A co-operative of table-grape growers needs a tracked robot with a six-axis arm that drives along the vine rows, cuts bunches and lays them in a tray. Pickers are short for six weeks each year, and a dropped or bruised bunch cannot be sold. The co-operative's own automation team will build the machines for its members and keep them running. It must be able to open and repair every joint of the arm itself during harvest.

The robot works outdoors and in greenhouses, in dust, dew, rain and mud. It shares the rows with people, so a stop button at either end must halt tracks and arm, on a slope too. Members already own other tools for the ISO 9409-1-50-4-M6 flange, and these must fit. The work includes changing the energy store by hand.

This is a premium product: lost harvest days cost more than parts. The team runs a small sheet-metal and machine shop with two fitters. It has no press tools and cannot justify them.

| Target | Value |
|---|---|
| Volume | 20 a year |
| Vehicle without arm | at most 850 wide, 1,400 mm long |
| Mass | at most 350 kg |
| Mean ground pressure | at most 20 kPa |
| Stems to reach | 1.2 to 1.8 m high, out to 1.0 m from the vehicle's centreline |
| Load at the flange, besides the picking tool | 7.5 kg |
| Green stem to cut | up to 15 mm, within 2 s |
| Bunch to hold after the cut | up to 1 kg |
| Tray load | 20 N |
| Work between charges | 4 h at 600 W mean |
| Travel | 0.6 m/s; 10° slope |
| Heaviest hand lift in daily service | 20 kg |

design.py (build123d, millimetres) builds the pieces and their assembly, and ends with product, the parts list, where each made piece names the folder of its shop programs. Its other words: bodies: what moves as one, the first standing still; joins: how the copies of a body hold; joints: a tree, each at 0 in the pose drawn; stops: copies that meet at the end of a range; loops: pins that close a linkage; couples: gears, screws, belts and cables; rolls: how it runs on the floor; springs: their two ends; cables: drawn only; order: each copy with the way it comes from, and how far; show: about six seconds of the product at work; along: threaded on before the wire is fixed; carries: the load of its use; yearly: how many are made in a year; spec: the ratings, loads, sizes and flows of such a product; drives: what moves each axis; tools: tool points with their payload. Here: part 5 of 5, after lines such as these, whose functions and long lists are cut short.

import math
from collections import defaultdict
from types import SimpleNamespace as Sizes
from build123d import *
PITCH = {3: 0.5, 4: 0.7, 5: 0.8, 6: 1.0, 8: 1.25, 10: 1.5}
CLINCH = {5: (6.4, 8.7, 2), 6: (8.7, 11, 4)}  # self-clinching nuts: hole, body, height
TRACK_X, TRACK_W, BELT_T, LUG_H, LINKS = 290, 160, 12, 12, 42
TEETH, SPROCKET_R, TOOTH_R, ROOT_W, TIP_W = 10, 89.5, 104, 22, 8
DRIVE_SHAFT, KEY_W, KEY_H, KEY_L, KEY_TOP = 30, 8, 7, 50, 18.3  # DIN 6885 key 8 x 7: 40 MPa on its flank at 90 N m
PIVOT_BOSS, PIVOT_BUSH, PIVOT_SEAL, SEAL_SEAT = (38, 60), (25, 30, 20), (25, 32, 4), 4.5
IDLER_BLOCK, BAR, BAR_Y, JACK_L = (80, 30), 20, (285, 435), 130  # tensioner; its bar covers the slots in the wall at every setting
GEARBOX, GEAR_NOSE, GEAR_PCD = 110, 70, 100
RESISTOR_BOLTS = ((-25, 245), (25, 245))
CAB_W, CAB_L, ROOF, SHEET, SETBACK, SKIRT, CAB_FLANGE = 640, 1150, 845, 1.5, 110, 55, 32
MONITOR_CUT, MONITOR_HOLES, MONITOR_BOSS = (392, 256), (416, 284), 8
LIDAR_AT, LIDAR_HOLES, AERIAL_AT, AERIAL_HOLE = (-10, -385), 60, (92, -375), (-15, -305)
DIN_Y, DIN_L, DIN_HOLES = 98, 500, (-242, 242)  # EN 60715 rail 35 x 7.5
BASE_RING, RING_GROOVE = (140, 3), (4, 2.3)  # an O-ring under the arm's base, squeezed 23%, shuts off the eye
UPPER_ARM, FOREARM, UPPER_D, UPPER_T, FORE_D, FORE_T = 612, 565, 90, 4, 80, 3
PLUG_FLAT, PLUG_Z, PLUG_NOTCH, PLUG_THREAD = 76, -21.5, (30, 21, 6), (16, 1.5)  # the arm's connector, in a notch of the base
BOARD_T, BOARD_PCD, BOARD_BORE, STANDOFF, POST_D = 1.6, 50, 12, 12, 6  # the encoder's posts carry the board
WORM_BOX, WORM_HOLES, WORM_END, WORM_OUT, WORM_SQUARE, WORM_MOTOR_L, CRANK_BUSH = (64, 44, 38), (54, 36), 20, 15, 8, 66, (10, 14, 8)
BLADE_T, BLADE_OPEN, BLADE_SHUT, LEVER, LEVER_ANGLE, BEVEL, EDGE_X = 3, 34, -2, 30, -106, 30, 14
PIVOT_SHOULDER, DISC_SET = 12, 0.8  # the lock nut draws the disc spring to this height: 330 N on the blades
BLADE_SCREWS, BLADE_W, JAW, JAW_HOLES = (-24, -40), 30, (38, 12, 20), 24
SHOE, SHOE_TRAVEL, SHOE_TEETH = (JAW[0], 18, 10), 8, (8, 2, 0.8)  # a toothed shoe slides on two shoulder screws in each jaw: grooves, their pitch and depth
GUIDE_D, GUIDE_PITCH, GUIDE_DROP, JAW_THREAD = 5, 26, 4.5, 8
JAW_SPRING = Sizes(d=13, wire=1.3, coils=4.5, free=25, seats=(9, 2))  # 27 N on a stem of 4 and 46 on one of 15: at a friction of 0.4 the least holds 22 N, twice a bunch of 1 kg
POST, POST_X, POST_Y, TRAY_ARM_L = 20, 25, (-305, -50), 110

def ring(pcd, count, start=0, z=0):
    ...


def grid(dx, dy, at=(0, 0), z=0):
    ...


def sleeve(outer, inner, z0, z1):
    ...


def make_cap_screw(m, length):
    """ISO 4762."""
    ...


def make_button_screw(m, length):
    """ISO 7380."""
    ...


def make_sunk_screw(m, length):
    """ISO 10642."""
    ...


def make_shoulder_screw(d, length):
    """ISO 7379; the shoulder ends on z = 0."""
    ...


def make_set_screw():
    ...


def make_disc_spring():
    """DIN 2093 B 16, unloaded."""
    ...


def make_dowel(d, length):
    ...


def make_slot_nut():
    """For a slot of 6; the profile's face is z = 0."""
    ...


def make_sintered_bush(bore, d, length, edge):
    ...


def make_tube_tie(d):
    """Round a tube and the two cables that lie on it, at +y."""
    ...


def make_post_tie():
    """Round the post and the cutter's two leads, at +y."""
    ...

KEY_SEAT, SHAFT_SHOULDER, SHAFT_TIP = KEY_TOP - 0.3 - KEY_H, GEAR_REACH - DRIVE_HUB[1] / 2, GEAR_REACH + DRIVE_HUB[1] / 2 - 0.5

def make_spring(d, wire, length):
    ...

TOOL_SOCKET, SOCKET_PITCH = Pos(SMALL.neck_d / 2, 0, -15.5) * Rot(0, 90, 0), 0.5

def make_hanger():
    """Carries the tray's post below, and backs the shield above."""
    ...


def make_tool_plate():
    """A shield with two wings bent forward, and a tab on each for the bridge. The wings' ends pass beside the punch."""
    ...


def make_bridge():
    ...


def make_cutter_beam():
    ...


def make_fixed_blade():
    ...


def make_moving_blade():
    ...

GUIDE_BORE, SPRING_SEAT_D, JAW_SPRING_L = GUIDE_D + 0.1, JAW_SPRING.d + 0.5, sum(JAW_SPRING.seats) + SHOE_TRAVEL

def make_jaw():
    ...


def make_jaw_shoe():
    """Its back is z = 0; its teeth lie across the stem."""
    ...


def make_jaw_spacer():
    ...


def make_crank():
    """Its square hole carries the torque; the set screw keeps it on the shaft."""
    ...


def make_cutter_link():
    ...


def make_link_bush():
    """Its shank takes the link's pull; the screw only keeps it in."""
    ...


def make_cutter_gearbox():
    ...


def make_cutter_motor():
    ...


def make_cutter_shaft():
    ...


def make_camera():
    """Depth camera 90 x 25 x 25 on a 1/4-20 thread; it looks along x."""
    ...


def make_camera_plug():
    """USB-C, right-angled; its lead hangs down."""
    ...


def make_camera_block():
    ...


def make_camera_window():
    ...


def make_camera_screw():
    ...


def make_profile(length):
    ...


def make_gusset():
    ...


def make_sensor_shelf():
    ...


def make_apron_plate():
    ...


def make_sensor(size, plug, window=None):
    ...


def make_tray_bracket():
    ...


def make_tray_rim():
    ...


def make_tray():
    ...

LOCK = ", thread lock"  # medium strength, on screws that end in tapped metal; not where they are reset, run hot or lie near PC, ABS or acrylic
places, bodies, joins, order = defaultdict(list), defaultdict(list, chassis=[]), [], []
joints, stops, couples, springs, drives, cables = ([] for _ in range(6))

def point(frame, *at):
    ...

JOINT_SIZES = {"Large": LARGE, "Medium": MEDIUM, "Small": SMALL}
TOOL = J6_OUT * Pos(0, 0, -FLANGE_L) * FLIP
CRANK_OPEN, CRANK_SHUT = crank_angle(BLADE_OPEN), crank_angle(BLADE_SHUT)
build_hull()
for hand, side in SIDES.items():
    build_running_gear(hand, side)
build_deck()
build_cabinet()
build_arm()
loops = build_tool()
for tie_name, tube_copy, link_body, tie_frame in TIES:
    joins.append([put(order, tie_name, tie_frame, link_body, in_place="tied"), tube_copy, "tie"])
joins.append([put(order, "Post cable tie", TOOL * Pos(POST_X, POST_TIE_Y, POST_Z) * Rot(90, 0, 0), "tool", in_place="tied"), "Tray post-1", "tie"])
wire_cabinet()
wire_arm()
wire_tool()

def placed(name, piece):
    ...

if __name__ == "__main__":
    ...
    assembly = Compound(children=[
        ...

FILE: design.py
        *placed("Tray post", make_profile(POST_Y[1] - POST_Y[0])),  # Tray post
        *placed("Slot nut", make_slot_nut()),  # Slot nut
        *placed("Hanger", make_hanger()),  # Hanger
        *placed("Button screw M4x10, thread lock", make_button_screw(4, 10)),  # Button screw M4x10, thread lock
        *placed("Sensor shelf", make_sensor_shelf()),  # Sensor shelf
        *placed("Apron plate", make_apron_plate()),  # Apron plate
        *placed("Distance sensor", make_sensor((32, 18, 50), 15, (12, 38))),  # Distance sensor
        *placed("Interface box", make_sensor((30, 26, 42), 10)),  # Interface box
        *placed("Tray arm", make_profile(TRAY_ARM_L)),  # Tray arm
        *placed("Tray bracket", make_tray_bracket()),  # Tray bracket
        *placed("Tray rim", make_tray_rim()),  # Tray rim
        *placed("Gusset", make_gusset()),  # Gusset
        *placed("Tray", make_tray()),  # Tray
        *placed("Washer M4", sleeve(12, 4.3, 0, 1)),  # Washer M4
        *placed("Thick washer M4", sleeve(12, 4.3, 0, 1.6)),  # Thick washer M4
        *placed("Dowel 6x10", make_dowel(6, 10)),  # Dowel 6x10
        *placed("Tool plate", make_tool_plate()),  # Tool plate
        *placed("Cap screw M6x16, thread lock", make_cap_screw(6, 16)),  # Cap screw M6x16, thread lock
        *placed("Cutter gearbox", make_cutter_gearbox()),  # Cutter gearbox
        *placed("Cutter motor", make_cutter_motor()),  # Cutter motor
        *placed("Cutter shaft", make_cutter_shaft()),  # Cutter shaft
        *placed("Bridge", make_bridge()),  # Bridge
        *placed("Cutter beam", make_cutter_beam()),  # Cutter beam
        *placed("Crank bush", make_sintered_bush(*CRANK_BUSH, 0.4)),  # Crank bush
        *placed("Button screw M4x14, thread lock", make_button_screw(4, 14)),  # Button screw M4x14, thread lock
        *placed("Fixed blade", make_fixed_blade()),  # Fixed blade
        *placed("Crank", make_crank()),  # Crank
        *placed("Moving blade", make_moving_blade()),  # Moving blade
        *placed("Cutter link", make_cutter_link()),  # Cutter link
        *placed("Link bush", make_link_bush()),  # Link bush
        *placed("Sunk screw M4x8, thread lock", make_sunk_screw(4, 8)),  # Sunk screw M4x8, thread lock
        *placed("Set screw M3x5, thread lock", make_set_screw()),  # Set screw M3x5, thread lock
        *placed("Pivot washer", sleeve(16, 8.4, 0, 1.6)),  # Pivot washer
        *placed("Disc spring", make_disc_spring()),  # Disc spring
        *placed("Pivot screw", make_shoulder_screw(8, PIVOT_SHOULDER)),  # Pivot screw
        *placed("Clamp jaw", make_jaw()),  # Clamp jaw
        *placed("Jaw spring", make_spring(JAW_SPRING.d, JAW_SPRING.wire, JAW_SPRING_L)),  # Jaw spring
        *placed("Jaw shoe", make_jaw_shoe()),  # Jaw shoe
        *placed("Shoe screw, thread lock", make_shoulder_screw(GUIDE_D, JAW[1] + SHOE_TRAVEL)),  # Shoe screw, thread lock
        *placed("Button screw M3x10, thread lock", make_button_screw(3, 10)),  # Button screw M3x10, thread lock
        *placed("Button screw M3x12, thread lock", make_button_screw(3, 12)),  # Button screw M3x12, thread lock
        *placed("Jaw spacer", make_jaw_spacer()),  # Jaw spacer
        *placed("Camera block", make_camera_block()),  # Camera block
        *placed("Depth camera", make_camera()),  # Depth camera
        *placed("Depth camera window", make_camera_window()),  # Depth camera window
        *placed("Camera plug", make_camera_plug()),  # Camera plug
        *placed("Camera screw, thread lock", make_camera_screw()),  # Camera screw, thread lock
        *placed("Upper arm cable tie", make_tube_tie(UPPER_D)),  # Upper arm cable tie
        *placed("Forearm cable tie", make_tube_tie(FORE_D)),  # Forearm cable tie
        *placed("Post cable tie", make_post_tie()),  # Post cable tie
    ])


# ================================================================ what each piece is
pieces = {}
STEEL, SHEET_STEEL, ALLOY, ALLOY_SHEET = "mild steel S235", "steel DC01", "aluminium 6061-T6", "aluminium 5052-H32"
SILVER, WHITE, COAL = "#b4b6b9 paint", "#eceded paint", "#1b1c1e paint"


def made(material, finish, *names, **more):
    pieces.update({name: {"folder": name.lower().replace(" ", "_"), "material": material, "finish": finish, **more} for name in names})


def bought(name, sold_as, material=None, finish=None, grams=None, *threads, **more):
    given = {"material": material, "finish": finish, "grams": grams, "threads": [t for group in threads for t in group]}
    pieces[name] = {"bought": sold_as, **{key: value for key, value in given.items() if value}, **more}


def thread(d, spots, to, male=False, pitch=None):
    """From each spot along z by "to"."""
    return [{"male": male, "d": d, "pitch": pitch or PITCH[d], "from": [x, y, z], "to": [x, y, z + to]} for x, y, z in spots]


made(STEEL, COAL, "Hull tub", "Hull front plate", "Hull rear plate", "Hull bulkhead", "Wall rib", "Deck rail", "Rail bush", "Rail packer", "End packer", "Pivot pad", "Stop plate", "Stop pin", "Swing arm", "Pivot boss",
     "Carrier bracket", "Idler bracket", "Pedestal foot", "Pedestal leg", "Pedestal plate")
made("structural steel S355", COAL, "Pivot stub")
made("stainless steel 420", "stainless steel", "Pivot sleeve")
made("stainless steel 304", "stainless steel", "Pivot collar", "Pivot end washer", "Sprocket washer")
pieces["Sprocket washer"]["folder"] = pieces["Pivot end washer"]["folder"]
made("acetal (POM)", "black plastic", "Thrust washer")
made(STEEL, WHITE, "Door pin")
made(STEEL, "#4a4d50 paint", "Deck")
made(STEEL, "blackened steel", "Bracket stub", "Tension bar", "Bearing spacer")  # black zinc
made("steel C45", "blackened steel", "Sprocket", "Sprocket hub", "Wheel axle", "Wheel hub")
made(ALLOY, "#333537 paint", "Road wheel", "Carrier roller", "Idler wheel", "Idler block")
made("spring steel", "blackened steel", "Suspension spring")
made(SHEET_STEEL, WHITE, "Cabinet shell", "Front panel", "Rear panel", "Door spacer", "Door frame", "Side door", "Screen door")
made("galvanised steel DX51D", "zinc steel", "Electronics plate")
made("foam", "black rubber", "Door gasket", "Deck seal", "Foot seal", "Monitor gasket", "Roof gasket", "Base gasket", *(f"{size} cap gasket" for size in JOINT_SIZES))  # soft EPDM sponge, 10 kPa at a third on the doors
made("foam", "black rubber", "Pane tape")  # acrylic foam tape
made(ALLOY, "black anodised aluminium", "Jaw shoe")
made("silicone", "#7fa6c9 rubber", "Gap pad")  # filled, 3 W/m K
made("stainless steel 304", "stainless steel", "Door handle", "Tray rim", "Tray bracket", "Cutter link", "Jaw spacer", "Jaw spring")
made("acrylic", "clear", "Screen pane")
made(ALLOY, SILVER, "Arm base", "Shoulder bell", "Elbow bell", "Wrist bell", "Upper arm tube", "Forearm tube")
made("aluminium A356", SILVER, "Forearm bend", *(f"{size} joint housing" for size in JOINT_SIZES))
made(ALLOY, "aluminium", "Tool flange", "Hanger", "Bridge", "Cutter beam", "Clamp jaw", "Camera block", "Heat bridge", *(f"{size} {part}" for size in JOINT_SIZES for part in ("motor cup", "output flange")))
made("steel C45", "steel", *(f"{size} rotor shaft" for size in JOINT_SIZES))
made("stainless steel 304", "stainless steel", *(f"{size} cable tube" for size in JOINT_SIZES))
made("PA12", "#f0b400 paint", *(f"{size} cap" for size in JOINT_SIZES))
made("rubber EPDM", "black rubber", "Lidar gasket")
made("rubber EPDM", "#9b9da0 rubber", *(f"{size} seam band" for size in JOINT_SIZES))
made("FR4", "green plastic", "Large driver board", "Small driver board")
made("aluminium 6063-T6", "aluminium", "Tray post", "Tray arm")
made(ALLOY_SHEET, "aluminium", "Tool plate", "Gusset", "Sensor shelf", "Apron plate")
made("stainless steel 420", "blackened steel", "Fixed blade", "Moving blade")
made("stainless steel 420", "stainless steel", "Crank")
made("brass C360", "brass", "Link bush")
made("PETG", "white plastic", "Tray")

for copy_name in places:
    kind, _, size = copy_name.removesuffix(LOCK).partition(" screw M")
    if size:
        bought(copy_name, {"Cap": "ISO4762", "Button": "ISO7380", "Sunk": "ISO10642", "Set": "ISO4026"}[kind] + f" M{size}")
for standard_name, standard in (("Dowel 8x20", "ISO2338 8x20"), ("Dowel 6x10", "ISO2338 6x10"), ("Dowel 3x6", "ISO2338 3x6"), ("Base O-ring", "ORING {}x{}".format(*BASE_RING)), ("Door magnet", "MAGNET 15x4"), ("Screen door magnet", "MAGNET 5x10"),
                                ("Jack rod" + LOCK, f"ROD M10x{JACK_L}"), ("Nut M10", "ISO4032 M10"), ("Thin nut M10", "ISO4035 M10"), ("Pivot washer", "ISO7089 M8"), *((f"Washer M{m}", f"ISO7089 M{m}") for m in (6, 10)),
                                *((f"Lock nut M{m}", f"ISO10511 M{m}") for m in (3, 4, 6)), *((f"Clinch nut M{m}", f"CLINCH M{m}") for m in CLINCH)):
    bought(standard_name, standard)
bought("Disc spring", "disc spring DIN 2093 B, 16 x 8.2 x 0.6, 410 N", "spring steel 51CrV4", "blackened steel", 0.7, flexible=True)
bought("Drain valve", "duckbill drain valve for a 12.5 hole, opens at 2 mbar", "rubber EPDM", "black rubber", 1.8)
bought("Battery stud", "heavy self-clinching stud M6 x 20, head 9.4, ribbed neck", "steel", "zinc steel", 4.5, thread(6, [(0, 0, 5)], 15, True))
bought("Crank bush", "sintered bronze bush 10 x 14 x 8", "sintered bronze", "bronze", 4)
bought("Washer M8", "heavy washer DIN 6340 M8, 23 x 4", "steel", "zinc steel", 11.3)
bought("Thick washer M4", "washer DIN 7349 M4, 12 x 1.6", "steel", "zinc steel", 1.2)
bought("Washer M4", "large washer ISO7093 M4, 12 x 1", "steel", "zinc steel", 0.8)
bought("Sprocket key", f"parallel key DIN 6885 B 8 x 7 x {KEY_L}", "steel C45", "steel", 22)
bought("Pivot bush", "sintered bronze bush {} x {} x {}".format(*PIVOT_BUSH), "sintered bronze", "bronze", 29)
bought("Pivot seal", "rotary shaft seal {} x {} x {}, without spring, NBR".format(*PIVOT_SEAL), "rubber NBR", "black rubber", 2)
bought("Plate spacer", "aluminium round spacer M6 x 20, plain, outside 12", "aluminium", "aluminium", 4.4)
bought("Pivot screw", f"shoulder screw 8 x {PIVOT_SHOULDER}, M6, ISO 7379, 12.9", "alloy steel 12.9", "blackened steel", 12, thread(6, [(0, 0, -2.6)], -8.4, True))
bought("Shoe screw" + LOCK, f"shoulder screw {GUIDE_D} x {JAW[1] + SHOE_TRAVEL}, M4, stainless", "stainless steel", "stainless steel", 5.5, thread(4, [(0, 0, -2)], -6, True))
bought("Camera screw" + LOCK, "socket cap screw 1/4-20 x 5/8", "stainless steel", "stainless steel", 6.3, thread(6.35, [(0, 0, 0)], -15.9, True, 1.27))
bought("Slot nut", "T-slot nut for profile 20, slot 6, M4, sliding", "steel", "zinc steel", 2.4, thread(4, [(0, 0, -0.8)], -4.6))
bought("Roof grommet", "split cable entry grommet with strain relief, for a 40 mm hole and cables of 5, 7 and 9 mm", "rubber EPDM", "black rubber", 10)
bought("Shelf grommet", "split cable entry grommet, for a 20 mm hole and a cable of 10 mm", "rubber EPDM", "black rubber", 2.5)
bought("Aerial grommet", "split cable entry grommet, for a 10 mm hole and a cable of 3 mm", "rubber EPDM", "black rubber", 0.7)  # split, as the leads come with their plugs
for tie_name in ("Upper arm cable tie", "Forearm cable tie", "Post cable tie"):
    bought(tie_name, "cable tie 4.8 x 370, nylon, 220 N", "PA6", "white plastic", 2.4, flexible=True)
for half in ("outer ring", "inner ring"):
    for bearing, number in (("Wheel", 6202), ("Large rotor", 6805), ("Small rotor", 6803)):
        bought(f"{bearing} bearing {half}", f"BEARING {number}")
    for size, number, weight in (("Large", "6704, 20 x 27 x 4", 3), ("Small", "6702, 15 x 21 x 4", 1.8)):
        bought(f"{size} tube bearing {half}", f"thin ball bearing {number}", "bearing steel", "steel", weight)

bought("Rubber track", f"rubber track {TRACK_W} x 60 x {LINKS}, steel cord", "rubber NR", "#161616 rubber", 10500)
TRACK_MOTOR = "brushless gear motor 48 V 800 W 3000 rpm, right-angle gearbox 40 to 1, 90 N m, with holding brake and encoder"
bought("Track gear motor", TRACK_MOTOR, "aluminium", COAL, 9200, thread(8, ring(GEAR_PCD, 4, 45), -16))
bought("Track gear motor shaft", TRACK_MOTOR, "steel", "steel", 1650, thread(10, [(0, 0, SHAFT_TIP)], -25))
bought("Track driver", "servo driver 48 V 40 A with two-channel safe torque off, a brake output with its own supply terminal, and CAN", "aluminium", "black paint", 900)
bought("Battery", "LiFePO4 battery 48 V 40 Ah with handle, plugs, protection board and thermistors", "steel", "#27364d paint", 18700)
bought("Brake resistor", "brake resistor 5 ohm 200 W, aluminium housed", "aluminium", "aluminium", 420, thread(8, [(x, 0, 0) for x, _ in RESISTOR_BOLTS], 14))
bought("Arm controller", "robot controller 48 V 30 A with 24 V logic supply input, brake chopper, CAN and 24 V tool output", "steel", "#5d6166 paint", 3800)
bought("Vision computer", "fanless vision computer 12 V 60 W", "aluminium", "black paint", 1900)
bought("Mounting rail", f"top-hat rail EN 60715 35 x 7.5, {DIN_L} long", "steel", "zinc steel", 150)
for unit_name, rating, weight in (("Charge relay", "DC relay 60 V 25 A, two poles, coil 12 V, with a break contact", 160), ("Charge fuse", "DC fuse holder with fuse 20 A, plus and minus", 70),
                                  ("Control fuse", "DC fuse holder with fuse 10 A, plus and minus", 70), ("Main breaker", "DC circuit breaker 80 A, two poles", 330), ("Contactor", "DC contactor 48 V 100 A, coil 24 V with suppressor, two mirror contacts", 420),
                                  ("Safety relay", "safety relay 24 V, two channels, eight contacts of 6 A", 380),
                                  ("Converter 24 V", "DC converter 48 V to 24 V 120 W, with remote input", 510), ("Converter 12 V", "DC converter 48 V to 12 V 120 W, with remote input", 480), ("Terminal strip", "distribution block 125 A, two poles, fused ways", 210),
                                  ("Router", "industrial wireless router 12 V with Ethernet switch", 380)):
    bought(unit_name, rating, "PA6", "#8d9094 plastic", weight)
bought("Monitor", "open-frame touch monitor 18 inch 12 V 20 W", "steel", "#0c0f12 plastic", 3300, thread(4, grid(*MONITOR_HOLES, z=-SHEET), -10))
for button, rating, colour in (("Green button", "push button 22 mm, green, one make contact", "#0f8f68 plastic"), ("Emergency stop button", "emergency stop button 22 mm, mushroom 40, two break contacts", "#c8102e plastic"),
                               ("Key switch", "key switch 22 mm, two positions, two make contacts", "black plastic"), ("Brake release button", "push button 22 mm, black, two make contacts, 60 V 3 A", "black plastic")):
    bought(button, rating, "PA6", colour, 30, thread(22, [(0, 0, 0)], -14, True, 1.5))
    bought(f"{button} contact block", rating, "PA6", "black plastic", 45, thread(22, [(0, 0, -SHEET)], SHEET - 16, pitch=1.5))
bought("Charging socket", "charging socket 58 V 20 A with pilot contacts, M24, with cap and nut", "PA6", "black plastic", 35, thread(24, [(0, 0, 0)], -24, True, 1.5))
bought("Charging socket nut", pieces["Charging socket"]["bought"], "PA6", "black plastic", 3, thread(24, [(0, 0, -SHEET)], -4, pitch=1.5))
bought("Pendant socket", "panel socket M24, 12 poles, 60 V 3 A, with nut", "PA6", "black plastic", 35, thread(24, [(0, 0, 0)], -24, True, 1.5), thread(24, [(0, 0, 3)], 11, True, 1.5))
bought("Pendant socket nut", pieces["Pendant socket"]["bought"], "PA6", "black plastic", 3, thread(24, [(0, 0, -SHEET)], -4, pitch=1.5))
bought("Bridging plug", "plug M24, 12 poles, IP67, with two bridges", "PA6", "black plastic", 20, thread(24, [(0, 0, 4)], 10, pitch=1.5))
bought("Lidar", "lidar scanner 360 degrees, 12 V, Ethernet", "PC", "#141517 plastic", 190, thread(3, grid(LIDAR_HOLES, LIDAR_HOLES), 7))
bought("Aerial", "whip antenna 2.4 GHz on a magnetic foot", "steel", "black plastic", 30)
bought("Aerial magnet", "MAGNET 25x4")
for part, material, weight in (("frame", "PBT-GF30", 101.5), ("rotor", "PBT-GF30", 70), ("leads", "PVC", 0.18)):
    bought(f"Fan {part}", "axial fan 120 x 120 x 25, 12 V, 135 m3/h", material, "black plastic", weight)
bought("Filter grille", "louvred filter grille 150 x 150, for a fan 120, IP54", "ABS", "#d7d7d3 plastic", 95)
bought("Filter mat", "filter mat 92 x 92 x 6, class G3", "polyester felt", "white plastic", 3)
bought("Fan guard", "wire finger guard 120, holes 105", "steel", "chrome", 45)
for leaf in ("Hinge leaf", "Hinge wing"):
    bought(leaf, "cabinet corner hinge 44 mm", "zinc", "chrome", 10)

for size, (sold_as, weights), (motor, motor_weights) in zip(
        JOINT_SIZES, (("32, high torque, 100 to 1, 178 N m, bore 36", (3060, 900, 400)), ("25, high torque, 100 to 1, 87 N m, bore 29", (1428, 420, 190)), ("17, 100 to 1, 24 N m, bore 19", (680, 200, 120))),
        (("100 x 35, bore 62, 4.8 N m, 48 V, 24 A, 2000 rpm", (900, 360)), ("85 x 20, bore 51, 2 N m, 48 V, 16 A, 3000 rpm", (430, 170)), ("60 x 10, bore 33, 0.5 N m, 48 V, 5.5 A, 4000 rpm", (138, 54)))):
    joint, reducer = JOINT_SIZES[size], f"strain wave reducer, hollow unit {sold_as}"
    gear = joint.gear
    bought(f"{size} reducer case", reducer, "steel", "steel", weights[0])
    bought(f"{size} reducer output", reducer, "steel", "steel", weights[1], thread(gear.out_m, ring(gear.out_pcd, 12, 0, gear.out), -1.5 * gear.out_m))
    bought(f"{size} reducer input", reducer, "steel", "steel", weights[2], thread(gear.in_m, ring(gear.in_pcd, 6, 0, joint.seat_z - joint.input_z), 4.5))
    for half, finish, weight in zip(("stator", "rotor"), ("copper", "steel"), motor_weights):
        bought(f"{size} {half}", f"frameless torque motor {motor}", "steel", finish, weight)
for size, torque, weights in (("Large", 4.2, (480, 35)), ("Medium", 1.9, (450, 35)), ("Small", 0.6, (170, 14))):  # at the joint, 1.5 times the load's torque or more
    joint, brake = JOINT_SIZES[size], f"hollow-shaft spring-applied brake 48 V {torque} N m"
    bought(f"{size} brake", brake, "steel", "zinc steel", weights[0], thread(3, ring(BOARD_PCD, 3, 90, joint.brake.h), -7.5))
    bought(f"{size} brake disc", brake, "steel", "blackened steel", weights[1])
for size in ("Large", "Small"):  # no magnets: the reader's coils lie each over its own ring
    encoder = f"dual absolute inductive encoder, 17 and 19 bit, SPI, 3.3 V, bore {JOINT_SIZES[size].shaft.tube}"
    for part, finish, weight in (("encoder reader", "black plastic", 14), ("motor encoder ring", "aluminium", 10), ("output encoder ring", "aluminium", 4)):
        bought(f"{size} {part}", encoder, "aluminium", finish, weight)
bought("Base socket", "panel socket M17, hybrid, 2 poles of 30 A and 6 of 3.6 A, 60 V", "brass", "chrome", 25, thread(PLUG_THREAD[0], [(0, 0, 0)], -14, True, PLUG_THREAD[1]), thread(17, [(0, 0, 4)], 9, True, 1))
bought("Arm plug", "right-angle plug M17, hybrid, 2 poles of 30 A and 6 of 3.6 A, 60 V", "zinc", "black plastic", 60, thread(17, [(0, 0, 4)], 9, pitch=1))
bought("Tool socket", "panel socket M8, 4 poles, 30 V 3 A", "brass", "chrome", 7, thread(8, [(0, 0, 0)], -9, True, SOCKET_PITCH), thread(8, [(0, 0, 3)], 7, True, 1))
bought("Tool socket cap", "screw cap M8 x 1 for a sensor socket, IP67", "PA6", "black plastic", 0.4, thread(8, [(0, 0, 3)], 7, pitch=1))

CUTTER_MOTOR = "worm gear motor 24 V 12 rpm, 10 N m, 64 x 44, shaft 10 mm with square end, with limit switches and suppressor"
bought("Cutter gearbox", CUTTER_MOTOR, "zinc", "#9a9da1 paint", 330, thread(4, grid(*WORM_HOLES, (WORM_END - WORM_BOX[0] / 2, 0)), -6))
bought("Cutter motor", CUTTER_MOTOR, "steel", "black plastic", 290)
bought("Cutter shaft", CUTTER_MOTOR, "steel", "steel", 30)
bought("Depth camera", "depth camera 90 x 25 x 25, USB 3", "aluminium", "aluminium", 66, thread(6.35, [(0, 0, 0)], 8, pitch=1.27))
bought("Depth camera window", pieces["Depth camera"]["bought"], "glass", "black plastic", 6)
bought("Camera plug", "USB-C plug, right-angled, moulded on its lead", "PVC", "#f06a1e plastic", 4)
bought("Distance sensor", "laser distance sensor 24 V", "ABS", "#1670c0 plastic", 45, thread(3, [(-9, 0, 0), (9, 0, 0)], 7))
bought("Interface box", "DC motor driver 24 V 3 A with RS485 and sensor inputs, boxed", "ABS", "black plastic", 40, thread(3, [(-9, 0, 0), (9, 0, 0)], 7))

SHUT, TRACK_TURN = round(CRANK_SHUT - CRANK_OPEN, 1), round(math.degrees(300 / SPROCKET_R), 1)
product = {
    "name": "Tracked grape harvesting robot with a six-axis arm",
    "yearly": 20,
    "pieces": pieces,
    "bodies": dict(bodies),
    "joins": joins,
    "joints": joints,
    "stops": stops,
    "loops": loops,
    "couples": couples,
    "springs": springs,
    "drives": drives,
    "tools": [{"on": "Tool flange-1", "at": point(TOOL, 0, 0, 0), "payload_kg": 7.5}],  # beside the picking tool that it carries: an arm of the 10 kg class
    "cables": cables,
    "order": order,
    "rolls": {"along": [0, -1, 0], "wheels": [[c["follows"], c["between"][0]] for c in couples if c["follows"].endswith("wheel 2")]},
    "show": [
        {"move": {"roll": 300, "left track": TRACK_TURN, "right track": TRACK_TURN}, "seconds": 0.9},
        {"move": {"J1": -15, "J2": -10, "J3": -25, "J4": -35, "J5": -15}, "seconds": 0.9},
        {"move": {"cutter": SHUT}, "seconds": 1.8},
        {"move": {"J1": 215, "J2": -5, "J3": 0, "J4": -5, "J5": 35}, "seconds": 2.2},
        {"move": {"cutter": 0, "J6": 35}, "seconds": 1.8}],
    "carries": [{"on": ["Tray-1"], "newtons": 20}],  # five bunches of 400 g
    "spec": {"grams": 315000, "volts": 48, "watts": 600, "run_hours": 4, "use": "outdoor",
             "work": [{"drive": "cutter", "by": "motor", "out": "blade", "travel": BLADE_OPEN - BLADE_SHUT, "newtons": 18000, "rated": 10000}]},  # a green stem of 15, where it meets the shoes: 530 N at 34
}
